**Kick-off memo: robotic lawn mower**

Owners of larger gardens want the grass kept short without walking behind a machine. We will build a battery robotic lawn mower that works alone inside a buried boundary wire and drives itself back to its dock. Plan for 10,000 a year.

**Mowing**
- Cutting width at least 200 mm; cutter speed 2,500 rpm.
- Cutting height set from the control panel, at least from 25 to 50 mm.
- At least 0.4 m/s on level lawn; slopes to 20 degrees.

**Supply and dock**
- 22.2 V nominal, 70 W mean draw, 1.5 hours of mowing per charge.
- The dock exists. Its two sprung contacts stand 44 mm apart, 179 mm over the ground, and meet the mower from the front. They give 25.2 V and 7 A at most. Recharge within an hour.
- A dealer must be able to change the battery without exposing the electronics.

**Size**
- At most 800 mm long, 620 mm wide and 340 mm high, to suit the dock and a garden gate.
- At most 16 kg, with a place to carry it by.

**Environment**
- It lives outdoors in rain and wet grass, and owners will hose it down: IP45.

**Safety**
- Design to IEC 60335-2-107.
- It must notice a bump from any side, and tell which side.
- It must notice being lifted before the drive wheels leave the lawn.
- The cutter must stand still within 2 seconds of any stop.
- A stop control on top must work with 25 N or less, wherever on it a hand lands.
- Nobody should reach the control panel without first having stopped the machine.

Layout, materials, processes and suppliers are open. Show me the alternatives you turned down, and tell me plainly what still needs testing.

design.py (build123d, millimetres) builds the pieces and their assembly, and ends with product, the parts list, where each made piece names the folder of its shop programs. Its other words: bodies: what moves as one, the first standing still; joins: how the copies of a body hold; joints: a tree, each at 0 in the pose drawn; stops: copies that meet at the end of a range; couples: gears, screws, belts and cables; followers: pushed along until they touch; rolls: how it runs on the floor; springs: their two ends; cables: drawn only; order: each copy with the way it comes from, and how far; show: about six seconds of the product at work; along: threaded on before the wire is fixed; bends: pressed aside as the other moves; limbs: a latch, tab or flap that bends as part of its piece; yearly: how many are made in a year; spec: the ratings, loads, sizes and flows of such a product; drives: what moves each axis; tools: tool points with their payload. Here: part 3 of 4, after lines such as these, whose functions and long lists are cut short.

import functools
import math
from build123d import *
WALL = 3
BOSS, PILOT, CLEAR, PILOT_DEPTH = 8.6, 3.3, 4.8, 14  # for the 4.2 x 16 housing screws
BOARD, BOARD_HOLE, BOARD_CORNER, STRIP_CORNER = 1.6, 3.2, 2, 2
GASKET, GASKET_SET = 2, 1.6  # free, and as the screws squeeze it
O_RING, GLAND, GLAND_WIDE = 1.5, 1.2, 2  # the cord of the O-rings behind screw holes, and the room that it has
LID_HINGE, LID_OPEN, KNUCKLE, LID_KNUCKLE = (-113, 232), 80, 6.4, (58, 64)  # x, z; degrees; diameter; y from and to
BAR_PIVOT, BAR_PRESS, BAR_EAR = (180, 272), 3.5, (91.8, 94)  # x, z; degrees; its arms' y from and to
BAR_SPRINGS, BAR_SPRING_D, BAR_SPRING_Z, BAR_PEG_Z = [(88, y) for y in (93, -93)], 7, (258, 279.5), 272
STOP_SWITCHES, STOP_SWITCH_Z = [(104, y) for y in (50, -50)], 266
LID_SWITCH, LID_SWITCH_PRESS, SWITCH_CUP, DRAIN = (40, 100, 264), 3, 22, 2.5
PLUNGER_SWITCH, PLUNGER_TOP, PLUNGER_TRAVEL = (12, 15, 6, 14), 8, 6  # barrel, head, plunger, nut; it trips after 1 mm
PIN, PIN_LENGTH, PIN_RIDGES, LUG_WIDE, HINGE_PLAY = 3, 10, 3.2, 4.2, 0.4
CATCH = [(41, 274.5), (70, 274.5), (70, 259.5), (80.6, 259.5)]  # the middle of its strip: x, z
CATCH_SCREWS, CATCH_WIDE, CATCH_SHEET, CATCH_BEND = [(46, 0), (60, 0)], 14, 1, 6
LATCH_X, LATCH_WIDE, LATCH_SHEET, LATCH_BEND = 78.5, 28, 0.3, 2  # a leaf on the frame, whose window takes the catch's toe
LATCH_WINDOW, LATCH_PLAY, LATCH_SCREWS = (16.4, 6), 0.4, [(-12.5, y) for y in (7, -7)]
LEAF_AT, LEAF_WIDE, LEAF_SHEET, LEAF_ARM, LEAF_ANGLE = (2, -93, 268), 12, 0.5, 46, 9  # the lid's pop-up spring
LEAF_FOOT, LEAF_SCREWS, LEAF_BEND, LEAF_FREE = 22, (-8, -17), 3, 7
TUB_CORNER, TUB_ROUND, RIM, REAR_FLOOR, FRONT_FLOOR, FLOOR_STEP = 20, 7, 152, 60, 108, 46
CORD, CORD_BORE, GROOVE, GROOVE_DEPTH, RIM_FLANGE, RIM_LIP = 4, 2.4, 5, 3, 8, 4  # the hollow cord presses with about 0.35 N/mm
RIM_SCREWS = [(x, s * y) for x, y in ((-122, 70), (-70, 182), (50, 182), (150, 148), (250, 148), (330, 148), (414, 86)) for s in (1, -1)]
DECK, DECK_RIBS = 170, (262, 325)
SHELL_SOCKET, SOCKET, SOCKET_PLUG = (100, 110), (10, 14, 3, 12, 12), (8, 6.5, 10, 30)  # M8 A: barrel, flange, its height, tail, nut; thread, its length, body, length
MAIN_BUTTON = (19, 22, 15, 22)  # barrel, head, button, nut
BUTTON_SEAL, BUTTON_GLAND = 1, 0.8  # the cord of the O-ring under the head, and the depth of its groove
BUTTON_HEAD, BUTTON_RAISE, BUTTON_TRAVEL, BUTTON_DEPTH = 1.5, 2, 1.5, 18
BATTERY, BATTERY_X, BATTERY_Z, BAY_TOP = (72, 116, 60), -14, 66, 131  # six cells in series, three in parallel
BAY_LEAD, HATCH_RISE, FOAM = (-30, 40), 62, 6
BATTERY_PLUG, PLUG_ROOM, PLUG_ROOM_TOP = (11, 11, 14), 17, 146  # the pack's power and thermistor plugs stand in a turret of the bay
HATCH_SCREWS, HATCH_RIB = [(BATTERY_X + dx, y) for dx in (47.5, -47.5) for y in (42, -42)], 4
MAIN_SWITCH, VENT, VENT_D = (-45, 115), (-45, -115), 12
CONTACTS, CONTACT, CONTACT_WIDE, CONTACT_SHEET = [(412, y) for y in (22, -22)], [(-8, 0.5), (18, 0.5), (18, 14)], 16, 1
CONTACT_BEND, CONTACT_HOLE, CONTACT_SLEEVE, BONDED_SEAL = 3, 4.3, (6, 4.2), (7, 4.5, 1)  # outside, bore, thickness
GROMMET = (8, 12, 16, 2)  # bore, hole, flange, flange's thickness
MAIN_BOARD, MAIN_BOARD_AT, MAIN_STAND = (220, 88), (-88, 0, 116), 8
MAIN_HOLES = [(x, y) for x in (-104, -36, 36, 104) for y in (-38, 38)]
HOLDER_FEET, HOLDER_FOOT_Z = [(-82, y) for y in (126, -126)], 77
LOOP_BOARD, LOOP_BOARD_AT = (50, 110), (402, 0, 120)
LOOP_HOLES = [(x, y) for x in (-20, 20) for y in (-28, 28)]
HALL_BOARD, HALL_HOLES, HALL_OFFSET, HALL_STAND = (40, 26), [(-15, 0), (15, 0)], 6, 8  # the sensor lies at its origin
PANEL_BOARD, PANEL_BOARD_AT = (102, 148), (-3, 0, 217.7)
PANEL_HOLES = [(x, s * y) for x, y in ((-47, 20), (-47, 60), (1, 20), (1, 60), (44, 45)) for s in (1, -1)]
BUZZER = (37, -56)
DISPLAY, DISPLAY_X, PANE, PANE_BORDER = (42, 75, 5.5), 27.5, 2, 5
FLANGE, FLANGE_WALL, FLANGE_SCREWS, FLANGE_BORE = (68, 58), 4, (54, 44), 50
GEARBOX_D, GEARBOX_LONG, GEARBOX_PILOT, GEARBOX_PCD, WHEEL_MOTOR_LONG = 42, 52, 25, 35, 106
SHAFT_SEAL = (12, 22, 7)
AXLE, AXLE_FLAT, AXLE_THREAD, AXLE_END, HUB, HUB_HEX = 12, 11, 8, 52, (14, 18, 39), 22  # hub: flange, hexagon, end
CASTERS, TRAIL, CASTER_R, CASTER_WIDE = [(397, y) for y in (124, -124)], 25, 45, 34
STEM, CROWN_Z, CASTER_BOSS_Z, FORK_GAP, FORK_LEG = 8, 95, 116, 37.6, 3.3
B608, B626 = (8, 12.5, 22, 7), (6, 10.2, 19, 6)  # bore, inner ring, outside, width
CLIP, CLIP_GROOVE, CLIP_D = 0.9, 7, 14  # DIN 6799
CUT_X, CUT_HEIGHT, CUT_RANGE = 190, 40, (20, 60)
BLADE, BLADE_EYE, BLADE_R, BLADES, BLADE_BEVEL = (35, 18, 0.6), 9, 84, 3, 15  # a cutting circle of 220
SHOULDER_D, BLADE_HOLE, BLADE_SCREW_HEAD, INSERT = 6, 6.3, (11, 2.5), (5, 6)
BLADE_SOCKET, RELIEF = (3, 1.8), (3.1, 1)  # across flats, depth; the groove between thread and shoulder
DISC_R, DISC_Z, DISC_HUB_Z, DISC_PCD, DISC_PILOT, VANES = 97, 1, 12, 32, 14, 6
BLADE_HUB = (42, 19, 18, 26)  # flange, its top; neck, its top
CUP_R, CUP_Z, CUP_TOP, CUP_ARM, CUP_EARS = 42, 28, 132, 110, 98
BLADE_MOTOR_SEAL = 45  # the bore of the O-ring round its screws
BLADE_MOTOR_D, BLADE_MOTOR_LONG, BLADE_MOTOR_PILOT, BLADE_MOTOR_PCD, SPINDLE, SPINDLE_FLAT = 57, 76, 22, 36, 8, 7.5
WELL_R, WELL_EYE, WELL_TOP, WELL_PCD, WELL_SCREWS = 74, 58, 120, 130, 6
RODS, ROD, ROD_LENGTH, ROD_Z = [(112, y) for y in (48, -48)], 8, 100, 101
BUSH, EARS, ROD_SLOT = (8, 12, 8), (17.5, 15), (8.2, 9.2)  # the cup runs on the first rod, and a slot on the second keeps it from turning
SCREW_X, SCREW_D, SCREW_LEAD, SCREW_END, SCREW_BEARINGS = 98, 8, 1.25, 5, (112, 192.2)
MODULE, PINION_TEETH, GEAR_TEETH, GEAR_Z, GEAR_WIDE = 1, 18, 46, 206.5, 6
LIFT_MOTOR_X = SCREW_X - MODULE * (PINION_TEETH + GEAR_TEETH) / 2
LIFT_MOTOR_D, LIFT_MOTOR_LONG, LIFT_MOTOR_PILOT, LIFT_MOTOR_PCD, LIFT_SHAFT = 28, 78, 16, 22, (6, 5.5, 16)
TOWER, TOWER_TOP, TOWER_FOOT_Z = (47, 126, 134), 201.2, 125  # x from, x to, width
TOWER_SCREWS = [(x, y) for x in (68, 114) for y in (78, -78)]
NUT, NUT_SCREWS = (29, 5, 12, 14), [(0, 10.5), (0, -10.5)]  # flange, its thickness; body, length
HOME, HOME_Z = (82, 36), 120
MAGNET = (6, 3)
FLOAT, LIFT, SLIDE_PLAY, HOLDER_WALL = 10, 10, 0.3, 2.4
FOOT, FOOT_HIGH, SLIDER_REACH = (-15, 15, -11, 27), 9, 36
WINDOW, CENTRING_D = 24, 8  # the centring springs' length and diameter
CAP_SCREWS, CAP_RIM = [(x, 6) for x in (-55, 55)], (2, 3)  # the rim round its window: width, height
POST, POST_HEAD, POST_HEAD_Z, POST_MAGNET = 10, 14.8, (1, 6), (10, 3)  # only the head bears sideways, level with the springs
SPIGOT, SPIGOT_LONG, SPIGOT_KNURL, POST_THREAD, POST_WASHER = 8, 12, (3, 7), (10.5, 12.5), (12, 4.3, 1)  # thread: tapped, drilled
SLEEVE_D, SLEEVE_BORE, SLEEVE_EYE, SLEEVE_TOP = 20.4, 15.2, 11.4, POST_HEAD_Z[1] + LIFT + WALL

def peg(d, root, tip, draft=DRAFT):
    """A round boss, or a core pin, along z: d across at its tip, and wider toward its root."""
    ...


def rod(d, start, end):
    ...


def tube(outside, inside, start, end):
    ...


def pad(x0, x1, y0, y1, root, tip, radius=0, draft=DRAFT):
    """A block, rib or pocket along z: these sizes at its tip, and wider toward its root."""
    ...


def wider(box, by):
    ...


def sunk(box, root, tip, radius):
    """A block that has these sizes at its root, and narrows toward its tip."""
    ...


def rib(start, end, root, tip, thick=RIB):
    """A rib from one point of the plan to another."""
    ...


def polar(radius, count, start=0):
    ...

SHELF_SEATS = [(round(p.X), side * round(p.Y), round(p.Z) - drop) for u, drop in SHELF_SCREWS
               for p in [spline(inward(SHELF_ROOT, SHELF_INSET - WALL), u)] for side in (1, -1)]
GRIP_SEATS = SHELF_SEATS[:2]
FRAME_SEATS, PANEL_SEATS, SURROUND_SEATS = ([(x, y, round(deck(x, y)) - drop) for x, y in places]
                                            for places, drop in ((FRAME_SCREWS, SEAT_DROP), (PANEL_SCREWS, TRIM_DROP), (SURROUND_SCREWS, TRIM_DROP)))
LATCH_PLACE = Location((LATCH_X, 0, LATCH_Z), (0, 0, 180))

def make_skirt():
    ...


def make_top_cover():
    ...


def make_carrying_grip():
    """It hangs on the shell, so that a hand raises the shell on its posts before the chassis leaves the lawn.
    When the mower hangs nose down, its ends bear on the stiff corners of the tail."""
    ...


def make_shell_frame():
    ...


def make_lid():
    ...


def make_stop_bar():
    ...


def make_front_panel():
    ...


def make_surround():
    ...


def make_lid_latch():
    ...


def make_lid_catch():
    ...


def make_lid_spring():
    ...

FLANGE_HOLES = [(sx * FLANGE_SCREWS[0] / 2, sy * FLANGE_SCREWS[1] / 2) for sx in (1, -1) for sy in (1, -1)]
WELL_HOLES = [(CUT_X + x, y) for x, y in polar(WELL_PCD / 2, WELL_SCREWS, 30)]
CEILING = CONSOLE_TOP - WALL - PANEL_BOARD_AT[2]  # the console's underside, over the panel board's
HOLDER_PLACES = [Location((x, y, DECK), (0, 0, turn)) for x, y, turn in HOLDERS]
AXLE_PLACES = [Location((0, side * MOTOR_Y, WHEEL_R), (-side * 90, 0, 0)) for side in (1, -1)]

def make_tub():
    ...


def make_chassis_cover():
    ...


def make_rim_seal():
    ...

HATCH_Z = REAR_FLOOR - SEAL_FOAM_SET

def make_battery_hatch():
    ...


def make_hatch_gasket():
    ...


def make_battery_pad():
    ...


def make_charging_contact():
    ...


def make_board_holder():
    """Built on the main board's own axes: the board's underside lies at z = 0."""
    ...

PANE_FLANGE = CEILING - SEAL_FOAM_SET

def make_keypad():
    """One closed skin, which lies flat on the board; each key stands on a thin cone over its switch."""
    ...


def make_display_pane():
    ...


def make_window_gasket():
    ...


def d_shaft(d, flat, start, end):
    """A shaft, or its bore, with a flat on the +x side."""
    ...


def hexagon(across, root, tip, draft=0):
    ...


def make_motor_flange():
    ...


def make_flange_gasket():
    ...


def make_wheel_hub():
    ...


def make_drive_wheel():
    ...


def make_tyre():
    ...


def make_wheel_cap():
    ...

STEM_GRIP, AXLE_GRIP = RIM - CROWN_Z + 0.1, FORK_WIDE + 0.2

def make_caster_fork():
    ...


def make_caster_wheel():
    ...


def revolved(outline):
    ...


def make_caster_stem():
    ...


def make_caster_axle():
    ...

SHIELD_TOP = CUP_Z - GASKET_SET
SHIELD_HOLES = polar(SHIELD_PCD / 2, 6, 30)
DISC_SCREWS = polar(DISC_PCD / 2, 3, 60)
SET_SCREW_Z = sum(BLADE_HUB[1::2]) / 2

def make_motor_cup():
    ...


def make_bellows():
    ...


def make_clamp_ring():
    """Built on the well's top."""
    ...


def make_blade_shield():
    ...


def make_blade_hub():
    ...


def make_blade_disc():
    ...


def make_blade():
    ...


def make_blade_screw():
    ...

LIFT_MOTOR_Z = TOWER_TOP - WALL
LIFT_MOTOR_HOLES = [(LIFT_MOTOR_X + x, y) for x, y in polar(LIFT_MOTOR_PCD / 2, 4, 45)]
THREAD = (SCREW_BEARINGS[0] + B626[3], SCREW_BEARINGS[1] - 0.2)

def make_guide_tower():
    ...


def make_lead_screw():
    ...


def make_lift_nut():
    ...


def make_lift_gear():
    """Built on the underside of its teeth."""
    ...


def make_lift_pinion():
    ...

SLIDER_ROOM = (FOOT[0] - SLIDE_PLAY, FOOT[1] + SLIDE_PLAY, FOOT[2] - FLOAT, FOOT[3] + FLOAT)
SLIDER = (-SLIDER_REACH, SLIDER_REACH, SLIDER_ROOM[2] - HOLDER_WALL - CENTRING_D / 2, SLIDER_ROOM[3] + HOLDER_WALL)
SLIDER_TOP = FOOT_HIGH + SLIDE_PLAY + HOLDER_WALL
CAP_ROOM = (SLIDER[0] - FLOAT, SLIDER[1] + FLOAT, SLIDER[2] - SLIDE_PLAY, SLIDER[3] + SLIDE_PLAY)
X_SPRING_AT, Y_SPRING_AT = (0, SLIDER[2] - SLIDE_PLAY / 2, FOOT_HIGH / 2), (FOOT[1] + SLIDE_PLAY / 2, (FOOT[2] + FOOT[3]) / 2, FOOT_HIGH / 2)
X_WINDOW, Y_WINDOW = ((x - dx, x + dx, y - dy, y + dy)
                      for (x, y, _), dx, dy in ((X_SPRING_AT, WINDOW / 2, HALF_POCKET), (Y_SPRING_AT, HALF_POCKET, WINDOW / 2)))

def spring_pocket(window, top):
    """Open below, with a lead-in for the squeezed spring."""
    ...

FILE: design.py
@functools.cache
def make_holder_sleeve():
    x0, x1, _, y1 = wider(FOOT, -HOLDER_WALL)
    with BuildPart() as sleeve:
        add(sunk(FOOT, FOOT_HIGH, 0, 2))
        add(pad(x0, x1, FOOT[2] - 1, y1, 0, FOOT_HIGH - HOLDER_WALL) - pad(*wider(Y_WINDOW, HOLDER_WALL), FOOT_HIGH, 0), mode=Mode.SUBTRACT)
        add([peg(SLEEVE_D, FOOT_HIGH, SLEEVE_TOP), peg(SLEEVE_D, FOOT_HIGH, 0)])
        add([peg(SLEEVE_BORE, 0, SLEEVE_TOP - WALL), rod(SLEEVE_EYE, 0, SLEEVE_TOP), *spring_pocket(Y_WINDOW, FOOT_HIGH)], mode=Mode.SUBTRACT)
    return sleeve.part


@functools.cache
def make_holder_slider():
    ceiling, reach, (_, x1, y0, y1) = FOOT_HIGH + SLIDE_PLAY, SLEEVE_D / 2 + 0.6, wider(SLIDER, -HOLDER_WALL)
    with BuildPart() as slider:
        add(sunk(SLIDER, SLIDER_TOP, 0, 2))
        add([pad(*SLIDER_ROOM, 0, ceiling), *spring_pocket(X_WINDOW, ceiling), *spring_pocket(Y_WINDOW, ceiling)], mode=Mode.SUBTRACT)
        walls = [pad(*wider(room, HOLDER_WALL), ceiling, 0) for room in (SLIDER_ROOM, Y_WINDOW)]
        add([pad(*sorted((side * (X_WINDOW[1] + HOLDER_WALL), side * x1)), y0, y1, 0, ceiling, 0.5) - walls for side in (1, -1)], mode=Mode.SUBTRACT)
        with BuildSketch():
            SlotOverall(2 * (reach + FLOAT), 2 * reach, rotation=90)
        extrude(amount=SLIDER_TOP, mode=Mode.SUBTRACT)
    return slider.part


@functools.cache
def make_holder_cap():
    ceiling, reach, (rim, high) = SLIDER_TOP + SLIDE_PLAY, SLEEVE_D / 2 + FLOAT + 0.6, CAP_RIM
    top, opening = ceiling + WALL, (-reach, reach, -reach, reach)
    with BuildPart() as cap:
        add([sunk(wider(room, WALL - SLIDE_PLAY), top, SLIDE_PLAY, radius) for room, radius in ((CAP_ROOM, 3), (X_WINDOW, 2))])
        for x, y in CAP_SCREWS:
            add([rod(BOSS + 1.4, ceiling, top).moved(Pos(x, y)), rib((x * 0.7, y), (x, y), top, ceiling, BOSS + 1)])
        add(pad(*wider(opening, rim), top - 1, top + high, SLEEVE_D / 2 + rim))
        add([pad(*CAP_ROOM, 0, ceiling), *spring_pocket(X_WINDOW, ceiling), pad(*opening, ceiling - 1, top + high, SLEEVE_D / 2)], mode=Mode.SUBTRACT)
        with Locations(*CAP_SCREWS):
            Hole(CLEAR / 2)
    return cap.part


POST_TOP = SLEEVE_TOP + SPIGOT_LONG
# A knurl on the spigot keeps the post from turning under its screw; it is drawn smooth
POST_OUTLINE = [(0, POST_HEAD_Z[0]), (POST_HEAD / 2 - 0.3, POST_HEAD_Z[0]), (POST_HEAD / 2, POST_HEAD_Z[0] + 0.3), (POST_HEAD / 2, POST_HEAD_Z[1] - 0.3),
                (POST_HEAD / 2 - 0.3, POST_HEAD_Z[1]), (POST / 2, POST_HEAD_Z[1]), (POST / 2, SLEEVE_TOP), (SPIGOT / 2 - 0.03, SLEEVE_TOP),
                (SPIGOT / 2 - 0.03, POST_TOP - 0.8), (SPIGOT / 2 - 0.83, POST_TOP), (0, POST_TOP)]


@functools.cache
def make_holder_post():
    tapped_depth, drilled_depth = POST_THREAD
    with BuildPart() as post:
        add(revolved(POST_OUTLINE))
        add(rod(POST_MAGNET[0] + 0.1, POST_HEAD_Z[0], POST_HEAD_Z[0] + POST_MAGNET[1]), mode=Mode.SUBTRACT)
        with Locations((0, 0, POST_TOP)):
            Hole(2, tapped_depth)
            Hole(1.65, drilled_depth)
    return post.part


def coil(d, wire, length):
    with BuildPart() as spring:
        with BuildSketch():
            Circle(d / 2)
            Circle(d / 2 - wire, mode=Mode.SUBTRACT)
        extrude(amount=length)
    return spring.part


CENTRING_SPRING, BAR_SPRING = (CENTRING_D, 0.7, WINDOW), (BAR_SPRING_D, 0.6, BAR_SPRING_Z[1] - BAR_SPRING_Z[0])


@functools.cache
def make_centring_spring():
    return coil(*CENTRING_SPRING)


@functools.cache
def make_bar_spring():
    return coil(*BAR_SPRING)


# ================================================================ Circuit boards
def bare_board(size, holes, middle=(0, 0)):
    with BuildPart() as board:
        with BuildSketch():
            with Locations(middle):
                RectangleRounded(*size, BOARD_CORNER)
            with Locations(*holes):
                Circle(BOARD_HOLE / 2, mode=Mode.SUBTRACT)
        extrude(amount=BOARD)
    return board.part


@functools.cache
def make_main_board():
    return bare_board(MAIN_BOARD, MAIN_HOLES)


@functools.cache
def make_loop_board():
    return bare_board(LOOP_BOARD, LOOP_HOLES)


@functools.cache
def make_panel_board():
    return bare_board(PANEL_BOARD, PANEL_HOLES)


@functools.cache
def make_hall_board():
    return bare_board(HALL_BOARD, HALL_HOLES, (0, HALL_OFFSET))


# ================================================================ Bought parts
def socket_screw(d, length, head, high, key):
    """The head bears at z = 0."""
    with BuildPart() as screw:
        add(revolved([(0, -length), (d * 0.38, -length), (d / 2, d * 0.12 - length), (d / 2, 0), (head / 2, 0), (head / 2, high * 0.45),
                      (head * 0.36, high), (0, high)]))
        with BuildSketch(Plane.XY.offset(high)):
            RegularPolygon(key / 2, 6, major_radius=False)
        extrude(amount=-high * 0.6, mode=Mode.SUBTRACT)
    return screw.part


@functools.cache
def make_housing_screw(length=16):
    return socket_screw(4.2, length, 8, 3.5, 3.4)


@functools.cache
def make_board_screw():
    return socket_screw(2.9, 9.5, 5.5, 2.4, 2.4)


@functools.cache
def make_m4_screw(length=10):
    return socket_screw(4, length, 7.6, 2.2, 2.5)


@functools.cache
def make_m3_screw():
    return socket_screw(3, 6, 5.7, 1.65, 2)


@functools.cache
def make_set_screw():
    with BuildPart() as screw:
        add(revolved([(0, -5), (1.55, -5), (2, -4.5), (2, 0), (0, 0)]))
        add(hexagon(2, 0, -2), mode=Mode.SUBTRACT)
    return screw.part


def hex_nut(d, across, high):
    with BuildPart() as nut:
        with BuildSketch():
            RegularPolygon(across / 2, 6, major_radius=False)
            Circle(d / 2, mode=Mode.SUBTRACT)
        extrude(amount=high)
    return nut.part


@functools.cache
def make_wheel_nut():
    with BuildPart() as nut:
        add([hex_nut(AXLE_THREAD, 13, 6.8), tube(12.5, AXLE_THREAD, 6.8, 9.2)])
    return nut.part


@functools.cache
def make_contact_nut():
    with BuildPart() as nut:
        add([hex_nut(4, 7, 3.2), tube(6.4, 4, 3.2, 5)])
    return nut.part


def washer(outside, inside, thick):
    with BuildPart() as plate:
        with BuildSketch():
            Circle(outside / 2)
            Circle(inside / 2, mode=Mode.SUBTRACT)
        extrude(amount=thick)
    return plate.part


WHEEL_WASHER, CASTER_WASHER, SPRING_WASHER = 1.5, 1.6, 0.5


@functools.cache
def make_spring_washer():
    return washer(9, 4.3, SPRING_WASHER)


@functools.cache
def make_wheel_washer():
    return washer(30, 8.4, WHEEL_WASHER)


@functools.cache
def make_caster_washer():
    return washer(16, 8.4, CASTER_WASHER)


@functools.cache
def make_post_washer():
    return washer(*POST_WASHER)


@functools.cache
def make_contact_sleeve():
    return washer(*CONTACT_SLEEVE, WALL)


@functools.cache
def make_bonded_seal():
    """Its rubber lip closes on the screw."""
    outside, _, thick = BONDED_SEAL
    return washer(outside, 4, thick)

@functools.cache
def make_e_clip():
    with BuildPart() as clip:
        with BuildSketch():
            Circle(CLIP_D / 2)
            Circle(CLIP_GROOVE / 2, mode=Mode.SUBTRACT)
            with Locations((CLIP_D / 2, 0)):
                Rectangle(CLIP_D, 5.8, mode=Mode.SUBTRACT)
        extrude(amount=CLIP)
    return clip.part


def inner_ring(bearing):
    return washer(bearing[1], bearing[0], bearing[3])


def outer_ring(bearing):
    """With its seals, which lie a little under its faces."""
    _, ring_d, outside, wide = bearing
    seal, race = ring_d / 2 + 0.05, outside / 2 - 1.6
    return revolved([(seal, 0.3), (race, 0.3), (race, 0), (outside / 2, 0), (outside / 2, wide), (race, wide), (race, wide - 0.3),
                     (seal, wide - 0.3)])


@functools.cache
def make_608_inner_ring():
    return inner_ring(B608)


@functools.cache
def make_608_outer_ring():
    return outer_ring(B608)


@functools.cache
def make_626_inner_ring():
    return inner_ring(B626)


@functools.cache
def make_626_outer_ring():
    return outer_ring(B626)


@functools.cache
def make_guide_bush():
    return washer(BUSH[1], BUSH[0] + 0.04, BUSH[2])


def dowel(d, length):
    return revolved([(0, 0), (d * 0.4, 0), (d / 2, d * 0.1), (d / 2, length - d * 0.1), (d * 0.4, length), (0, length)])


@functools.cache
def make_guide_rod():
    return dowel(ROD, ROD_LENGTH)


@functools.cache
def make_hinge_pin():
    """ISO 8741: the ridges beside its three grooves grip the lug, and its smooth end carries the knuckle."""
    with BuildPart() as pin:
        add(dowel(PIN, PIN_LENGTH))
        with BuildSketch(Plane.XY.offset(PIN / 10)):
            for side in (17, -17):
                with PolarLocations(PIN_RIDGES / 2 - 0.2, 3, side):
                    Circle(0.2)
        extrude(amount=LUG_WIDE - PIN / 10)
        with BuildSketch():
            with PolarLocations(PIN / 2, 3):
                Rectangle(0.4, 0.4, rotation=45)
        extrude(amount=LUG_WIDE, mode=Mode.SUBTRACT)
    return pin.part


@functools.cache
def make_magnet(d, high):
    return revolved([(0, 0), (d / 2, 0), (d / 2, high), (0, high)])


@functools.cache
def make_blade_insert():
    return revolved([(2, 0), (INSERT[0] / 2, 0), (INSERT[0] / 2, -INSERT[1]), (2, -INSERT[1])])


@functools.cache
def make_grommet():
    """The panel lies between z = 0 and one wall under it."""
    bore, hole, flange, lip = GROMMET
    with BuildPart() as grommet:
        with Locations((0, 0, lip / 2), (0, 0, -WALL - lip / 2)):
            Cylinder(flange / 2, lip)
        fillet(grommet.edges(), 0.4 * lip)
        with Locations((0, 0, -WALL / 2)):
            Cylinder(hole / 2, WALL)
        Hole(bore / 2)
        fillet(grommet.edges().filter_by(GeomType.CIRCLE).filter_by(lambda edge: abs(edge.radius - bore / 2) < 0.01), 0.2 * lip)
    return grommet.part


@functools.cache
def make_stem_spacer():
    return washer(12, 8.4, RIM - CASTER_BOSS_Z - 2 * B608[3])


@functools.cache
def make_shaft_seal():
    (r, outside), wide = (d / 2 for d in SHAFT_SEAL[:2]), SHAFT_SEAL[2]
    return revolved([(outside - 0.4, 0), (outside, 0.7), (outside, wide - 0.7), (outside - 0.4, wide), (r, wide), (r, wide - 0.7),
                     (r + 1.4, wide - 2), (r, 2), (r + 1.6, 0.4), (r + 2.4, 1),
                     (r + 2, wide - 2), (outside - 1.4, wide - 2), (outside - 1.4, 0)])


@functools.cache
def make_vent():
    """Snaps into a wall from outside; its head seats at z = 0."""
    r = VENT_D / 2
    return revolved([(0, -5), (r + 2, -5), (r + 2.5, 0), (r, 0), (r, WALL), (r + 0.4, WALL), (r - 0.6, WALL + 4), (r - 1.6, WALL + 4), (r - 1.6, -3),
                     (0, -3)])


@functools.cache
def make_ring_terminal():
    with BuildPart() as terminal:
        with BuildSketch():
            Circle(4.25)
            with Locations((4, 0)):
                Rectangle(8, 3.4)
            Circle(2.15, mode=Mode.SUBTRACT)
        extrude(amount=TERMINAL)
        with BuildSketch(Plane.YZ.offset(7.8)):
            with Locations((0, 2.45)):
                Circle(2.45)
                Circle(1.3, mode=Mode.SUBTRACT)
        extrude(amount=10.5)
    return terminal.part


def seal_groove(barrel):
    """For the O-ring under the head of a part that stands in a wall."""
    return tube(barrel + 2.4 * BUTTON_SEAL, barrel, 0, BUTTON_GLAND)


def button_cap(d, top):
    return revolved([(0, -3), (d / 2, -3), (d / 2, top - 0.4), (d / 2 - 0.4, top), (0, top)])


@functools.cache
def make_main_switch():
    """Its head seats on the wall at z = 0."""
    barrel, head, button, _ = MAIN_BUTTON
    with BuildPart() as body:
        add([rod(head, 0, BUTTON_HEAD), rod(barrel, 0, -12), rod(barrel - 1.5, -12, -BUTTON_DEPTH)])
        add([rod(button + 0.1, BUTTON_HEAD, -3 - BUTTON_TRAVEL), seal_groove(barrel)], mode=Mode.SUBTRACT)
        with Locations(*[(x, 0, -BUTTON_DEPTH - 2.5) for x in (2.5, -2.5)]):
            Box(0.5, 2.8, 5)
    return body.part


@functools.cache
def make_main_button():
    return button_cap(MAIN_BUTTON[2], BUTTON_HEAD + BUTTON_RAISE)


@functools.cache
def make_plunger_switch():
    """Its head seats at z = 0; its leads are potted into its lower end."""
    barrel, head, plunger, _ = PLUNGER_SWITCH
    with BuildPart() as body:
        add([rod(head, 0, BUTTON_HEAD), rod(barrel, 0, -12), rod(barrel - 1.5, -12, -BUTTON_DEPTH)])
        add(rod(plunger + 0.1, BUTTON_HEAD, -3 - PLUNGER_TRAVEL), mode=Mode.SUBTRACT)
    return body.part


@functools.cache
def make_plunger():
    return button_cap(PLUNGER_SWITCH[2], PLUNGER_TOP)


@functools.cache
def make_plunger_switch_nut():
    return hex_nut(PLUNGER_SWITCH[0], PLUNGER_SWITCH[3], 3)


@functools.cache
def make_shell_socket():
    """Its flange seats at z = 0; insert and contacts are drawn as one with it"""
    barrel, flange, high, tail, _ = SOCKET
    with BuildPart() as socket:
        add([rod(flange, 0, high), rod(barrel, 0, -tail)])
        add([rod(SOCKET_PLUG[0], high, high - SOCKET_PLUG[1] - 0.5), seal_groove(barrel)], mode=Mode.SUBTRACT)
    return socket.part


@functools.cache
def make_shell_socket_nut():
    return hex_nut(SOCKET[0], SOCKET[4], 2.5)


@functools.cache
def make_shell_plug():
    """Its ring seats on the socket at z = 0."""
    d, reach, body, long = SOCKET_PLUG
    return revolved([(0, -reach), (d / 2, -reach), (d / 2, 0), (body / 2, 0), (body / 2, long / 2), (body / 2 - 2, long - reach), (0, long - reach)])


@functools.cache
def make_o_ring(bore, cord=O_RING):
    with BuildPart() as seal:
        Torus((bore + cord) / 2, cord / 2)
    return seal.part


@functools.cache
def make_main_switch_nut():
    return hex_nut(MAIN_BUTTON[0], MAIN_BUTTON[3], 3)


TERMINAL, TAPPED, MOTOR_SOCKET = 0.8, 9, (-98, 25)  # the gearmotor's socket: along the axle, and from it


@functools.cache
def make_wheel_gearmotor():
    with BuildPart() as case:
        add([rod(GEARBOX_PILOT, 0, 2), rod(GEARBOX_D, 0, -GEARBOX_LONG), rod(GEARBOX_D - 2, -GEARBOX_LONG, -WHEEL_MOTOR_LONG)])
        with Locations((4 - MOTOR_SOCKET[1] + 0.6, 0, MOTOR_SOCKET[0])):
            Box(8, 10, 9)
        add([rod(AXLE + 0.05, 2, -24), *(rod(4, 0, -TAPPED).moved(Pos(spot)) for spot in polar(GEARBOX_PCD / 2, 4))], mode=Mode.SUBTRACT)
    return case.part


@functools.cache
def make_wheel_shaft():
    with BuildPart() as shaft:
        add([rod(AXLE, -24, HUB[0]), d_shaft(AXLE, AXLE_FLAT, HUB[0], HUB[2]), rod(AXLE_THREAD, HUB[2], AXLE_END)])
    return shaft.part


BLADE_MOTOR_Z = CUP_Z + WALL
BLADE_MOTOR_SOCKET = (0, -14, BLADE_MOTOR_Z + BLADE_MOTOR_LONG + 6)


@functools.cache
def make_blade_motor():
    face, back = BLADE_MOTOR_Z, BLADE_MOTOR_Z + BLADE_MOTOR_LONG
    with BuildPart() as case:
        add([rod(BLADE_MOTOR_PILOT, face, face - 2), rod(BLADE_MOTOR_D, face, back)])
        with Locations(Pos(BLADE_MOTOR_SOCKET) * Pos(Z=-3)):
            Box(16, 9, 6)
        add([rod(SPINDLE + 0.05, face - 2, back - 6), *(rod(4, face, face + TAPPED).moved(Pos(spot)) for spot in polar(BLADE_MOTOR_PCD / 2, 4))],
            mode=Mode.SUBTRACT)
    return case.part


@functools.cache
def make_blade_motor_shaft():
    with BuildPart() as shaft:
        add([d_shaft(SPINDLE, SPINDLE_FLAT, DISC_HUB_Z, BLADE_HUB[3]), rod(SPINDLE, BLADE_HUB[3], BLADE_MOTOR_Z + BLADE_MOTOR_LONG - 6)])
        add(rod(4, DISC_HUB_Z, DISC_HUB_Z + TAPPED), mode=Mode.SUBTRACT)
    return shaft.part


@functools.cache
def make_lift_gearmotor():
    """Its face lies at z = 0."""
    with BuildPart() as case:
        add([rod(LIFT_MOTOR_PILOT, 0, 2), rod(LIFT_MOTOR_D, 0, -33), rod(LIFT_MOTOR_D - 0.5, -33, -LIFT_MOTOR_LONG)])
        add([rod(LIFT_SHAFT[0] + 0.05, 2, -10), *(rod(3, 0, -5).moved(Pos(spot)) for spot in polar(LIFT_MOTOR_PCD / 2, 4, 45))], mode=Mode.SUBTRACT)
    return case.part


@functools.cache
def make_lift_motor_shaft():
    d, flat, long = LIFT_SHAFT
    with BuildPart() as shaft:
        add([rod(d, -10, GEAR_Z - LIFT_MOTOR_Z), d_shaft(d, flat, GEAR_Z - LIFT_MOTOR_Z, long)])
    return shaft.part


@functools.cache
def make_battery():
    with BuildPart() as pack:
        with BuildSketch():
            RectangleRounded(*BATTERY[:2], 6)
        extrude(amount=BATTERY[2])
        chamfer(pack.edges().filter_by(Plane.XY), 1.5)
        with Locations((BAY_LEAD[0] - BATTERY_X, BAY_LEAD[1], BATTERY[2])):
            Box(*BATTERY_PLUG, align=(Align.CENTER, Align.CENTER, Align.MIN))
    return pack.part


@functools.cache
def make_display():
    with BuildPart() as display:
        Box(*DISPLAY, align=(Align.CENTER, Align.CENTER, Align.MIN))
    return display.part


# ================================================================ Where the pieces stand
FLIP = Rot(X=180)  # turns a screw to be driven from below
CUTTER = Pos(CUT_X, 0, CUT_HEIGHT)
MAIN_PLACE = Location(Plane(MAIN_BOARD_AT, x_dir=(0, 1, 0), z_dir=(1, 0, 0)))
PANEL_PLACE, LOOP_PLACE, HOME_PLACE = Pos(PANEL_BOARD_AT), Pos(LOOP_BOARD_AT), Pos(*HOME, HOME_Z)
HALL_PLACES = [place * Pos(Z=-WALL - HALL_STAND - BOARD) for place in HOLDER_PLACES]
STEM_PLACES = [Pos(spot) for spot in CASTERS]
CASTER_AXLES = [place * Location((-TRAIL, 0, CASTER_R), (-90, 0, 0)) for place in STEM_PLACES]
STEM_BEARINGS = [place * Pos(Z=z) for place in STEM_PLACES for z in (CASTER_BOSS_Z, RIM - B608[3])]
CASTER_BEARINGS = [place * Pos(Z=z) for place in CASTER_AXLES for z in (-CASTER_WIDE / 2, CASTER_WIDE / 2 - B608[3])]
LIFT_BEARINGS = [Pos(SCREW_X, 0, z) for z in SCREW_BEARINGS]
NUT_PLACE, LIFT_MOTOR_PLACE = Pos(SCREW_X, 0, CUT_HEIGHT + CUP_ARM), Pos(LIFT_MOTOR_X, 0, LIFT_MOTOR_Z)
BLADE_PLACES = [CUTTER * Rot(Z=360 * k / BLADES) * Pos(BLADE_R, 0) for k in range(BLADES)]
STOP_PLACES, LID_SWITCH_PLACE = [Pos(*spot, STOP_SWITCH_Z) for spot in STOP_SWITCHES], Pos(LID_SWITCH)
SWITCH_PLACE, SOCKET_PLACE = Pos(*MAIN_SWITCH, REAR_FLOOR) * FLIP, Pos(*SHELL_SOCKET, DECK)
CONTACT_PLACES = [Pos(*spot, DECK) for spot in CONTACTS]
X_SPRING, Y_SPRING = Location(X_SPRING_AT, (0, 90, 0)) * Pos(Z=-WINDOW / 2), Location(Y_SPRING_AT, (-90, 0, 0)) * Pos(Z=-WINDOW / 2)


def spots(points, z, frame=Pos(), turn=Pos()):
    return [frame * Pos(x, y, z) * turn for x, y in points]


def under_seats(seats):
    return [Pos(x, y, z - WALL) * FLIP for x, y, z in seats]


def hinge_pins(axis, y):
    return [Location((axis[0], side * (y + HINGE_PLAY + LUG_WIDE), axis[1]), (side * 90, 0, 0)) for side in (1, -1)]


# The main board's plugs, on its own axes
PLUGS = {"battery": (78, 26), "main switch": (98, 26), "charge": (58, 26), "left wheel": (84, -3), "right wheel": (-84, -3), "blade": (-28, 26),
         "lift": (-68, 25), "panel": (8, 36), "loop": (-68, 37), "home": (92, 37), "thermistor": (79, 37)}
# Under the panel board
PANEL_PLUGS = {"main": (-23, 0), "holder 1": (-23, 62), "holder 2": (-23, -62), "holder 3": (24, 46), "holder 4": (24, -20), "shell": (24, 22)}
HALL_PLUG, LOOP_PLUG = (0, 13), (-16, -44)


if __name__ == "__main__":
    housing_screw, board_screw, m4_screw = make_housing_screw(), make_board_screw(), make_m4_screw()
    assembly = Compound(children=[
        Location() * make_tub(),  # Tub-1
        Location() * make_chassis_cover(),  # Chassis cover-1
        Pos(Z=RIM - GROOVE_DEPTH + CORD / 2) * make_rim_seal(),  # Rim seal-1
        *[place * housing_screw for place in spots(RIM_SCREWS, RIM + WALL)],  # Rim screw
        Pos(BATTERY_X, 0, BATTERY_Z) * make_battery(),  # Battery-1
        Pos(BATTERY_X, 0, HATCH_RISE) * make_battery_pad(),  # Battery pad-1
        Pos(*BAY_LEAD, PLUG_ROOM_TOP + WALL) * make_grommet(),  # Battery grommet-1
        Location() * make_battery_hatch(),  # Battery hatch-1
        Pos(BATTERY_X, 0, HATCH_Z) * make_hatch_gasket(),  # Hatch gasket-1
        *[place * housing_screw for place in spots(HATCH_SCREWS, HATCH_Z - WALL, turn=FLIP)],  # Hatch screw
        Pos(*VENT, REAR_FLOOR) * make_vent(),  # Vent-1
        SWITCH_PLACE * make_main_switch(),  # Main switch-1
        SWITCH_PLACE * make_main_button(),  # Main switch button-1
        SWITCH_PLACE * Pos(Z=BUTTON_GLAND / 2) * make_o_ring(MAIN_BUTTON[0], BUTTON_SEAL),  # Main switch seal-1
        SWITCH_PLACE * Pos(Z=-WALL - 3) * make_main_switch_nut(),  # Main switch nut-1
        *[place * make_charging_contact() for place in CONTACT_PLACES],  # Charging contact
        *[place * Pos(Z=-WALL) * make_contact_sleeve() for place in CONTACT_PLACES],  # Contact sleeve
        *[place * Pos(Z=-GLAND / 2) * make_o_ring(CONTACT_SLEEVE[0]) for place in CONTACT_PLACES],  # Contact seal
        *[place * Pos(Z=CONTACT_SHEET) * make_bonded_seal() for place in CONTACT_PLACES],  # Contact screw seal
        *[place * Pos(Z=CONTACT_SHEET + BONDED_SEAL[2]) * make_m4_screw(16) for place in CONTACT_PLACES],  # Contact screw
        *[place * Pos(Z=-WALL) * Rot(Y=180) * make_ring_terminal() for place in CONTACT_PLACES],  # Ring terminal
        *[place * Pos(Z=-WALL - TERMINAL) * FLIP * make_spring_washer() for place in CONTACT_PLACES],  # Contact washer
        *[place * Pos(Z=-WALL - TERMINAL - SPRING_WASHER) * FLIP * make_contact_nut() for place in CONTACT_PLACES],  # Contact nut
        MAIN_PLACE * make_board_holder(),  # Board holder-1
        *[place * housing_screw for place in spots(HOLDER_FEET, HOLDER_FOOT_Z + WALL)],  # Board holder screw
        MAIN_PLACE * make_main_board(),  # Main board-1
        *[place * board_screw for place in spots(MAIN_HOLES, BOARD, MAIN_PLACE)],  # Main board screw
        LOOP_PLACE * make_loop_board(),  # Loop sensor board-1
        *[place * board_screw for place in spots(LOOP_HOLES, BOARD, LOOP_PLACE)],  # Loop board screw
        *[place * make_hall_board() for place in (*HALL_PLACES, HOME_PLACE)],  # Hall board
        *[place * board_screw for frame in HALL_PLACES for place in spots(HALL_HOLES, 0, frame, FLIP)],  # Hall board screw
        *[place * board_screw for place in spots(HALL_HOLES, BOARD, HOME_PLACE)],  # Home board screw
        PANEL_PLACE * make_panel_board(),  # Panel board-1
        *[place * board_screw for place in spots(PANEL_HOLES, 0, PANEL_PLACE, FLIP)],  # Panel board screw
        PANEL_PLACE * Pos(DISPLAY_X, 0, BOARD) * make_display(),  # Display-1
        PANEL_PLACE * Pos(DISPLAY_X, 0) * make_display_pane(),  # Display window-1
        PANEL_PLACE * Pos(DISPLAY_X, 0, PANE_FLANGE) * make_window_gasket(),  # Window gasket-1
        PANEL_PLACE * make_keypad(),  # Keypad-1
        PANEL_PLACE * Pos(*BUZZER, CEILING + WALL) * FLIP * make_vent(),  # Sound vent-1
        SOCKET_PLACE * make_shell_socket(),  # Shell socket-1
        SOCKET_PLACE * Pos(Z=BUTTON_GLAND / 2) * make_o_ring(SOCKET[0], BUTTON_SEAL),  # Shell socket seal-1
        SOCKET_PLACE * Pos(Z=-WALL) * FLIP * make_shell_socket_nut(),  # Shell socket nut-1
        SOCKET_PLACE * Pos(Z=SOCKET[2]) * make_shell_plug(),  # Shell plug-1
        *[place * make_wheel_gearmotor() for place in AXLE_PLACES],  # Wheel gearmotor
        *[place * make_wheel_shaft() for place in AXLE_PLACES],  # Wheel gearmotor shaft
        *[place * Pos(Z=-O_RING / 2) * make_o_ring(GEARBOX_D) for place in AXLE_PLACES],  # Gearbox seal
        *[place * make_motor_flange() for place in AXLE_PLACES],  # Motor flange
        *[place * Pos(Z=-GASKET) * make_flange_gasket() for place in AXLE_PLACES],  # Flange gasket
        *[place * Pos(Z=FLANGE_WALL) * make_shaft_seal() for place in AXLE_PLACES],  # Shaft seal
        *[place * m4_screw for frame in AXLE_PLACES for place in spots(polar(GEARBOX_PCD / 2, 4), FLANGE_WALL, frame)],  # Gearbox screw
        *[place * housing_screw for frame in AXLE_PLACES for place in spots(FLANGE_HOLES, FLANGE_WALL, frame)],  # Flange screw
        *[place * make_wheel_hub() for place in AXLE_PLACES],  # Wheel hub
        *[place * make_drive_wheel() for place in AXLE_PLACES],  # Drive wheel
        *[place * make_tyre() for place in AXLE_PLACES],  # Tyre
        *[place * Pos(Z=HUB[2]) * make_wheel_washer() for place in AXLE_PLACES],  # Wheel washer
        *[place * Pos(Z=HUB[2] + WHEEL_WASHER) * make_wheel_nut() for place in AXLE_PLACES],  # Wheel nut
        *[place * make_wheel_cap() for place in AXLE_PLACES],  # Wheel cap
        *[place * make_caster_fork() for place in STEM_PLACES],  # Caster fork
        *[place * Pos(Z=CROWN_Z) * make_caster_stem() for place in STEM_PLACES],  # Caster stem
        *[place * Pos(Z=CROWN_Z + STEM_GRIP) * make_e_clip() for place in STEM_PLACES],  # Stem clip
        *[place * make_608_outer_ring() for place in STEM_BEARINGS],  # Stem bearing outer ring
        *[place * make_608_inner_ring() for place in STEM_BEARINGS],  # Stem bearing inner ring
        *[place * Pos(Z=CASTER_BOSS_Z + B608[3]) * make_stem_spacer() for place in STEM_PLACES],  # Stem spacer
        *[place * make_caster_wheel() for place in CASTER_AXLES],  # Caster wheel
        *[place * make_608_outer_ring() for place in CASTER_BEARINGS],  # Caster bearing outer ring
        *[place * make_608_inner_ring() for place in CASTER_BEARINGS],  # Caster bearing inner ring
        *[place * Pos(Z=z) * make_caster_washer() for place in CASTER_AXLES for z in (-CASTER_WIDE / 2 - CASTER_WASHER, CASTER_WIDE / 2)],  # Caster washer
        *[place * Pos(Z=-AXLE_GRIP / 2) * make_caster_axle() for place in CASTER_AXLES],  # Caster axle
        *[place * Pos(Z=AXLE_GRIP / 2) * make_e_clip() for place in CASTER_AXLES],  # Axle clip
        CUTTER * make_motor_cup(),  # Motor cup-1
        CUTTER * Pos(Z=BLADE_MOTOR_Z - GLAND / 2) * make_o_ring(BLADE_MOTOR_SEAL),  # Blade motor seal-1
        CUTTER * make_blade_motor(),  # Blade motor-1
        CUTTER * make_blade_motor_shaft(),  # Blade motor shaft-1
        *[place * m4_screw for place in spots(polar(BLADE_MOTOR_PCD / 2, 4), CUP_Z, CUTTER, FLIP)],  # Blade motor screw
        CUTTER * make_bellows(),  # Bellows-1
        Pos(CUT_X, 0, WELL_TOP) * make_clamp_ring(),  # Clamp ring-1
        *[place * housing_screw for place in spots(WELL_HOLES, WELL_TOP + GASKET_SET + WALL)],  # Clamp ring screw
        CUTTER * make_blade_shield(),  # Blade shield-1
        *[place * housing_screw for place in spots(SHIELD_HOLES, SHIELD_TOP - WALL, CUTTER, FLIP)],  # Shield screw
        CUTTER * make_blade_hub(),  # Blade hub-1
        CUTTER * Location((SPINDLE_FLAT - SPINDLE / 2 + 5, 0, SET_SCREW_Z), (0, 90, 0)) * make_set_screw(),  # Hub set screw-1
        CUTTER * Pos(Z=DISC_HUB_Z - WALL) * FLIP * m4_screw,  # Hub screw-1
        CUTTER * make_blade_disc(),  # Blade disc-1
        *[place * m4_screw for place in spots(DISC_SCREWS, DISC_HUB_Z - WALL, CUTTER, FLIP)],  # Disc screw
        *[place * Pos(Z=DISC_Z) * FLIP * make_blade_insert() for place in BLADE_PLACES],  # Blade insert
        *[place * make_blade() for place in BLADE_PLACES],  # Blade
        *[place * make_blade_screw() for place in BLADE_PLACES],  # Blade screw
        *[place * make_guide_rod() for place in spots(RODS, ROD_Z)],  # Guide rod
        *[place * make_guide_bush() for z in (CUP_EARS, CUP_TOP - BUSH[2]) for place in spots(RODS[:1], CUT_HEIGHT + z)],  # Guide bush
        Pos(*HOME, CUT_HEIGHT + CUP_ARM - 5) * make_magnet(*MAGNET),  # Home magnet-1
        NUT_PLACE * make_lift_nut(),  # Lift nut-1
        *[place * make_m4_screw(8) for place in spots(NUT_SCREWS, WALL, NUT_PLACE)],  # Lift nut screw
        Pos(SCREW_X, 0) * make_lead_screw(),  # Lead screw-1
        *[place * make_626_outer_ring() for place in LIFT_BEARINGS],  # Lift bearing outer ring
        *[place * make_626_inner_ring() for place in LIFT_BEARINGS],  # Lift bearing inner ring
        Location() * make_guide_tower(),  # Guide tower-1
        *[place * housing_screw for place in spots(TOWER_SCREWS, TOWER_FOOT_Z + WALL)],  # Tower screw
        LIFT_MOTOR_PLACE * make_lift_gearmotor(),  # Lift gearmotor-1
        LIFT_MOTOR_PLACE * make_lift_motor_shaft(),  # Lift gearmotor shaft-1
        *[place * make_m3_screw() for place in spots(LIFT_MOTOR_HOLES, TOWER_TOP)],  # Lift motor screw
        Pos(LIFT_MOTOR_X, 0, GEAR_Z) * make_lift_pinion(),  # Lift pinion-1
        Location((SCREW_X, 0, GEAR_Z), (0, 0, 180 / GEAR_TEETH)) * make_lift_gear(),  # Lift gear-1
        *[place * make_holder_cap() for place in HOLDER_PLACES],  # Holder cap
        *[place * housing_screw for frame in HOLDER_PLACES for place in spots(CAP_SCREWS, SLIDER_TOP + SLIDE_PLAY + WALL, frame)],  # Holder cap screw
        *[place * make_holder_slider() for place in HOLDER_PLACES],  # Holder slider
        *[place * make_holder_sleeve() for place in HOLDER_PLACES],  # Holder sleeve
        *[place * make_holder_post() for place in HOLDER_PLACES],  # Holder post
        *[place * Pos(Z=POST_HEAD_Z[0]) * make_magnet(*POST_MAGNET) for place in HOLDER_PLACES],  # Post magnet
        *[place * Pos(Z=POST_TOP) * make_post_washer() for place in HOLDER_PLACES],  # Post washer
        *[place * Pos(Z=POST_TOP + POST_WASHER[2]) * m4_screw for place in HOLDER_PLACES],  # Post screw
        *[place * X_SPRING * make_centring_spring() for place in HOLDER_PLACES],  # Lengthwise spring
        *[place * Y_SPRING * make_centring_spring() for place in HOLDER_PLACES],  # Crosswise spring
        Location() * make_skirt(),  # Skirt-1
        Location() * make_top_cover(),  # Top cover-1
        *[place * housing_screw for place in under_seats(SHELF_SEATS[len(GRIP_SEATS):])],  # Skirt screw
        Location() * make_carrying_grip(),  # Carrying grip-1
        *[place * Pos(Z=WALL) * make_housing_screw(19) for place in under_seats(GRIP_SEATS)],  # Grip screw
        Location() * make_shell_frame(),  # Shell frame-1
        *[place * housing_screw for place in under_seats(FRAME_SEATS)],  # Frame screw
        Location() * make_surround(),  # Panel surround-1
        Location() * make_front_panel(),  # Front panel-1
        *[place * board_screw for place in under_seats(PANEL_SEATS + SURROUND_SEATS)],  # Trim screw
        Location() * make_lid(),  # Lid-1
        *[place * make_hinge_pin() for place in hinge_pins(LID_HINGE, LID_KNUCKLE[1])],  # Lid pin
        Location() * make_lid_catch(),  # Lid catch-1
        *[place * board_screw for place in spots(CATCH_SCREWS, CATCH[0][1] - CATCH_SHEET / 2, turn=FLIP)],  # Catch screw
        LATCH_PLACE * make_lid_latch(),  # Lid latch-1
        *[place * board_screw for place in spots(LATCH_SCREWS, LATCH_SHEET, LATCH_PLACE)],  # Latch screw
        LID_SWITCH_PLACE * make_plunger_switch(),  # Lid switch-1
        LID_SWITCH_PLACE * Pos(Z=-LID_SWITCH_PRESS) * make_plunger(),  # Lid switch button-1
        LID_SWITCH_PLACE * Pos(Z=-WALL) * FLIP * make_plunger_switch_nut(),  # Lid switch nut-1
        *[place * make_plunger_switch() for place in STOP_PLACES],  # Stop switch
        *[place * make_plunger() for place in STOP_PLACES],  # Stop switch button
        *[place * Pos(Z=-WALL) * FLIP * make_plunger_switch_nut() for place in STOP_PLACES],  # Stop switch nut
        Pos(LEAF_AT) * make_lid_spring(),  # Lid spring-1
        *[Pos(LEAF_AT) * Pos(x, 0, LEAF_SHEET) * board_screw for x in LEAF_SCREWS],  # Lid spring screw
        Location() * make_stop_bar(),  # Stop bar-1
        *[place * make_hinge_pin() for place in hinge_pins(BAR_PIVOT, BAR_EAR[1])],  # Stop bar pin
        *[place * make_bar_spring() for place in spots(BAR_SPRINGS, BAR_SPRING_Z[0])],  # Stop bar spring
    ])


# ================================================================ The product
def copies(name, *numbers):
    """Copies of a piece: with one number, from 1 up to it; with two, from the first to the second."""
    first, last = numbers if len(numbers) == 2 else (1, *numbers)
    return [f"{name}-{k}" for k in range(first, last + 1)]


def share(name, k, each):
    """The copies that belong to the k-th of several like groups."""
    return copies(name, (k - 1) * each + 1, k * each)


def point(place, *local):
    return [round(v, 2) for v in (place * Pos(*local)).position]


def made(folder, material, finish, **more):
    return {"folder": folder, "material": material, "finish": finish, **more}


def unit(name, material, finish, grams, **more):
    return {"bought": name, "material": material, "finish": finish, "grams": grams, **more}


def thread(d, pitch, start, end, male=False):
    return {"male": male, "d": d, "pitch": pitch, "from": [round(v, 2) for v in start], "to": [round(v, 2) for v in end]}


def tapped(d, pitch, holes, mouth, end):
    return [thread(d, pitch, (x, y, mouth), (x, y, end)) for x, y in holes]


def push_button(name, sizes, grams):
    return (unit(name, "stainless steel 304", "stainless steel", grams, threads=[thread(sizes[0], 0.75, (0, 0, 0), (0, 0, -12), True)]),
            unit(name, "stainless steel 304", "stainless steel", grams / 5),
            unit(name, "nickel brass", "nickel", grams / 5, threads=[thread(sizes[0], 0.75, (0, 0, 0), (0, 0, 3))]))


def put(names, way, travel=60):
    return {"put": [names] if isinstance(names, str) else names, "from": list(way), "travel": travel}


def group(name, first, *steps):
    return {"group": name, "steps": [{"put": [first] if isinstance(first, str) else first}, *steps]}


def cable(d, *way, finish="black rubber"):
    """Through points of the chassis, or (body, point, direction)."""
    stations = [spot if isinstance(spot[0], str) else ("chassis", spot, None) for spot in way]
    places = [Vector(*spot) for _, spot, _ in stations]
    ways = [Vector(*heading) if heading else ((spot - before).normalized() + (after - spot).normalized()).normalized()
            for (_, _, heading), before, spot, after in zip(stations, places[:1] + places, places, places[1:] + places[-1:])]
    return {"d": d, "finish": finish,
            "through": [[body, list(spot), [round(v, 2) for v in heading]] for (body, spot, _), heading in zip(stations, ways)]}


def lead(d, plug, *way, **more):
    """A cable from its plug on the main board."""
    return cable(d, *(("chassis", point(MAIN_PLACE, *PLUGS[plug], z), X) for z in (BOARD + 1, 16)), *way, **more)


X, Y, Z = (1, 0, 0), (0, 1, 0), (0, 0, 1)
REAR, RIGHT, DOWN = (-1, 0, 0), (0, -1, 0), (0, 0, -1)
SIDES, FOUR = ((1, "left", Y, RIGHT), (2, "right", RIGHT, Y)), (1, 2, 3, 4)  # number, name, outward, inward
BLACK, CHASSIS = "#1c1c1e plastic", "#2a2b2d plastic"
WHEEL_DRIVE = "brushless planetary gear motor 42 mm, 17 V 17.6 W, 52:1, 40 rpm, 4 N m, with Hall encoder"
BLADE_DRIVE = "brushless motor 57 mm, 17 V 65 W, 2500 rpm, 0.25 N m, with Hall encoder and sealed bearings"
LIFT_DRIVE = "planetary gear motor 28 mm, 24 V 6 W, 220 rpm, 0.2 N m, with encoder and suppression capacitors"
SAFETY_SWITCH = push_button("plunger switch M12, changeover, 1 mm pretravel, 6 mm stroke, 2.5 N, IP67, 2 A, with leads", PLUNGER_SWITCH, 8)
SOCKET_NAME = "circular connector M8 A, 4 pins, panel, front mount, 30 V, 3 A, IP67, with leads"
POWER_SWITCH = push_button("panel push button 19 mm, latching, raised, IP67, 10 A", MAIN_BUTTON, 15)
LIFT_TURNS = 360 / SCREW_LEAD  # degrees of the lead screw to a millimetre of height

PIECES = {
    "Skirt": made("skirt", "ASA", "#444446 plastic"),
    "Top cover": made("top_cover", "ASA", "#e8e8e0 plastic"),
    "Shell frame": made("shell_frame", "PP-GF30", BLACK),
    "Carrying grip": made("carrying_grip", "PP-GF30", BLACK),
    "Lid": made("lid", "PC", "#141414 plastic"),
    "Stop bar": made("stop_bar", "ASA", "#dc261c plastic"),
    "Front panel": made("front_panel", "ASA", "#353638 plastic"),
    "Panel surround": made("surround", "ASA", "#c4c5cb paint"),
    "Lid catch": made("lid_catch", "stainless spring steel 301", "stainless steel"),
    "Lid latch": made("lid_latch", "stainless spring steel 301", "stainless steel"),
    "Lid spring": made("lid_spring", "stainless spring steel 301", "stainless steel", flexible=True),
    "Stop bar spring": made("bar_spring", "stainless steel 304", "stainless steel"),
    "Tub": made("tub", "PP-GF30", CHASSIS),
    "Chassis cover": made("chassis_cover", "PP-GF30", CHASSIS),
    "Battery hatch": made("battery_hatch", "PP-GF30", CHASSIS),
    "Hatch gasket": made("hatch_gasket", "foam", "black foam"),
    "Battery pad": made("battery_pad", "foam", "dark grey foam"),
    "Charging contact": made("charging_contact", "phosphor bronze", "nickel"),
    "Board holder": made("board_holder", "PP-GF30", CHASSIS),
    "Main board": made("main_board", "FR4", "green"),
    "Loop sensor board": made("loop_board", "FR4", "green"),
    "Hall board": made("hall_board", "FR4", "green"),
    "Panel board": made("panel_board", "FR4", "green"),
    "Keypad": made("keypad", "silicone", "light grey rubber"),
    "Display window": made("display_pane", "PC", "clear"),
    "Window gasket": made("window_gasket", "foam", "black foam"),
    "Motor flange": made("motor_flange", "PA6-GF30", BLACK),
    "Flange gasket": made("flange_gasket", "rubber EPDM", "black rubber"),
    "Wheel hub": made("wheel_hub", "sintered steel", "zinc steel"),
    "Drive wheel": made("drive_wheel", "PP", "#141414 plastic"),
    "Tyre": made("tyre", "TPE", "#0e0e0e rubber"),
    "Wheel cap": made("wheel_cap", "PP", "#141414 plastic"),
    "Caster fork": made("caster_fork", "PA6-GF30", BLACK),
    "Caster wheel": made("caster_wheel", "PP", "#141414 plastic"),
    "Caster stem": made("caster_stem", "cold-heading steel C10C", "zinc steel"),
    "Caster axle": made("caster_axle", "cold-heading steel C10C", "zinc steel"),
    "Motor cup": made("motor_cup", "PA6-GF30", CHASSIS),
    "Bellows": made("bellows", "rubber EPDM", "black rubber"),
    "Clamp ring": made("clamp_ring", "PP-GF30", CHASSIS),
    "Blade shield": made("blade_shield", "PP", BLACK),

    "Blade hub": made("blade_hub", "aluminium 6061-T6", "aluminium",
                      threads=[*tapped(4, 0.7, DISC_SCREWS, DISC_HUB_Z, BLADE_HUB[1]),
                               thread(4, 0.7, (BLADE_HUB[2] / 2, 0, SET_SCREW_Z), (SPINDLE / 2, 0, SET_SCREW_Z))]),
    "Blade disc": made("blade_disc", "PA6-GF30", BLACK),
    "Blade": made("blade", "stainless steel 420", "stainless steel"),
    "Blade screw": made("blade_screw", "bolt steel 23MnB4", "zinc steel",
                        threads=[thread(4, 0.7, (0, 0, DISC_Z + RELIEF[1]), (0, 0, DISC_Z + INSERT[1]), True)]),
    "Guide tower": made("guide_tower", "PP-GF30", CHASSIS),
    "Lead screw": made("lead_screw", "stainless steel 303", "stainless steel",
                       threads=[thread(SCREW_D, SCREW_LEAD, (0, 0, THREAD[0]), (0, 0, THREAD[1]), True)]),
    "Lift nut": made("lift_nut", "brass C360", "brass",
                     threads=[thread(SCREW_D, SCREW_LEAD, (0, 0, -NUT[1]), (0, 0, NUT[3] - NUT[1])), *tapped(4, 0.7, NUT_SCREWS, 0, -NUT[1])]),
    "Lift gear": made("lift_gear", "acetal (POM)", "white plastic"),
    "Lift pinion": made("lift_pinion", "sintered steel", "steel"),
    "Holder cap": made("holder_cap", "PP-GF30", CHASSIS),
    "Holder slider": made("holder_slider", "acetal (POM)", "white plastic"),
    "Holder sleeve": made("holder_sleeve", "HDPE", "light grey plastic"),
    "Holder post": made("holder_post", "aluminium 6061-T6", "aluminium", threads=tapped(4, 0.7, [(0, 0)], POST_TOP, POST_TOP - POST_THREAD[0])),
    **{name: made("centring_spring", "stainless steel 304", "stainless steel") for name in ("Lengthwise spring", "Crosswise spring")},
    "Battery": unit("lithium-ion battery pack 22.2 V 5.4 Ah, 6S3P 18650, with protection, balancing, thermistor and 15 A fuse", "ABS",
                    "dark grey plastic", 1000),
    "Display": unit("graphic LCD module 128 x 64, 75 x 42, 3.3 V, SPI, with backlight", "glass", "#8f9d8a plastic", 25),
    "Wheel gearmotor": unit(WHEEL_DRIVE, "steel", "steel", 790, threads=tapped(4, 0.7, polar(GEARBOX_PCD / 2, 4), 0, -TAPPED)),
    "Wheel gearmotor shaft": unit(WHEEL_DRIVE, "steel", "steel", 60, threads=[thread(AXLE_THREAD, 1.25, (0, 0, HUB[2]), (0, 0, AXLE_END), True)]),
    "Blade motor": unit(BLADE_DRIVE, "steel", "blackened steel", 810,
                        threads=tapped(4, 0.7, polar(BLADE_MOTOR_PCD / 2, 4), BLADE_MOTOR_Z, BLADE_MOTOR_Z + TAPPED)),
    "Blade motor shaft": unit(BLADE_DRIVE, "steel", "steel", 40, threads=tapped(4, 0.7, [(0, 0)], DISC_HUB_Z, DISC_HUB_Z + TAPPED)),
    "Lift gearmotor": unit(LIFT_DRIVE, "steel", "steel", 185, threads=tapped(3, 0.5, polar(LIFT_MOTOR_PCD / 2, 4, 45), 0, -5)),
    "Lift gearmotor shaft": unit(LIFT_DRIVE, "steel", "steel", 6),
    **{name + part: entry for name in ("Stop switch", "Lid switch") for part, entry in zip(("", " button", " nut"), SAFETY_SWITCH)},
    **dict(zip(("Main switch", "Main switch button", "Main switch nut"), POWER_SWITCH)),
    "Shell socket": unit(SOCKET_NAME, "nickel brass", "nickel", 6, threads=[
        thread(SOCKET[0], 0.75, (0, 0, 0), (0, 0, -SOCKET[3]), True), *tapped(SOCKET_PLUG[0], 1, [(0, 0)], SOCKET[2], SOCKET[2] - SOCKET_PLUG[1] - 0.5)]),
    "Shell socket nut": unit(SOCKET_NAME, "nickel brass", "nickel", 1, threads=tapped(SOCKET[0], 0.75, [(0, 0)], 0, 2.5)),
    "Shell plug": unit("moulded cable plug M8 A, 4 pins, straight, 30 V, 3 A, IP67", "TPU", "black plastic", 5,
                       threads=[thread(SOCKET_PLUG[0], 1, (0, 0, 0), (0, 0, -SOCKET_PLUG[1]), True)]),
    "Vent": unit("snap-in membrane vent for a 12 mm hole, with its own seal, IP67", "PA6", "black plastic", 1.5),
    "Sound vent": unit("snap-in acoustic membrane vent for a 12 mm hole, with its own seal, IP67", "PA6", "black plastic", 1.5),
    "Rim seal": unit("hollow silicone O-ring cord 4 x 2.4 mm, joined to a ring", "silicone", "grey rubber", 15),
    "Shaft seal": unit("rotary shaft seal 12 x 22 x 7, type AS, nbr", "rubber", "black rubber", 4.1),
    "Battery grommet": unit("rubber grommet for a 12 mm hole, 12 x 8, 3 mm panel", "rubber", "black rubber", 1, flexible=True),
    "Contact sleeve": unit("round spacer 4.2 x 6 x 3, nickel-plated brass", "brass", "nickel", 0.4),
    "Contact screw seal": unit("bonded seal M4, 4.5 x 7 x 1, stainless steel and NBR", "stainless steel 304", "stainless steel", 0.15),
    "Post washer": unit("large or penny washer ISO7093 M4, 12 x 1, zinc steel", "mild steel", "zinc steel", 0.8),
    "Ring terminal": unit("insulated ring lug M4 for 1.5 mm2, 18 long", "copper, tinned", "tin", 0.8),
    "Guide bush": unit("sintered bronze bush 8 x 12 x 8", "sintered bronze SINT-A50, oil-soaked", "bronze, brass-coloured", 3.3),
    "Stem spacer": unit("round spacer 8.4 x 12 x 22, nylon", "PA6", "white plastic", 1.4),
    "Wheel washer": unit("large or penny washer M8, 30 x 1.5, zinc steel", "mild steel", "zinc steel", 7.7),
    # The metric screws and the set screw come with a locking patch on their threads, and the housing screws have a T20 drive
    **{name: {"bought": code} for code, names in {
        "TAPPING 4.2x16": ("Rim screw", "Hatch screw", "Board holder screw", "Flange screw", "Clamp ring screw", "Shield screw", "Tower screw",
                           "Holder cap screw", "Skirt screw", "Frame screw"),
        "TAPPING 4.2x19": ("Grip screw",),
        "TAPPING 2.9x9.5": ("Main board screw", "Loop board screw", "Hall board screw", "Home board screw", "Panel board screw", "Catch screw",
                            "Lid spring screw", "Latch screw", "Trim screw"),
        "ISO7380 M4x8": ("Lift nut screw",), "ISO7380 M3x6": ("Lift motor screw",), "ISO10511 M4": ("Contact nut",), "DIN137 M4": ("Contact washer",),
        "ISO7040 M8": ("Wheel nut",), "ISO7089 M8": ("Caster washer",),
        "INSERT M4x6": ("Blade insert",), "ISO2338 8x100": ("Guide rod",), "MAGNET 6x3": ("Home magnet",), "MAGNET 10x3": ("Post magnet",),
        "ORING 19x1": ("Main switch seal",), "ORING 10x1": ("Shell socket seal",), "ORING 6x1.5": ("Contact seal",), "ORING 42x1.5": ("Gearbox seal",),
        "ORING 45x1.5": ("Blade motor seal",)}.items() for name in names},
    **{name: {"bought": "DIN6799 7", "finish": "stainless steel"} for name in ("Stem clip", "Axle clip")},
    **{name: {"bought": "ISO7380 M4x10", "finish": "zinc steel"}
       for name in ("Gearbox screw", "Blade motor screw", "Hub screw", "Disc screw", "Post screw")},
    "Hub set screw": {"bought": "ISO4026 M4x5", "finish": "stainless steel"},
    "Contact screw": {"bought": "ISO7380 M4x16", "finish": "stainless steel"},
    **{name: unit("grooved pin ISO 8741 3 x 10, grooved on half its length, stainless", "stainless steel 303", "stainless steel", 0.55)
       for name in ("Lid pin", "Stop bar pin")},
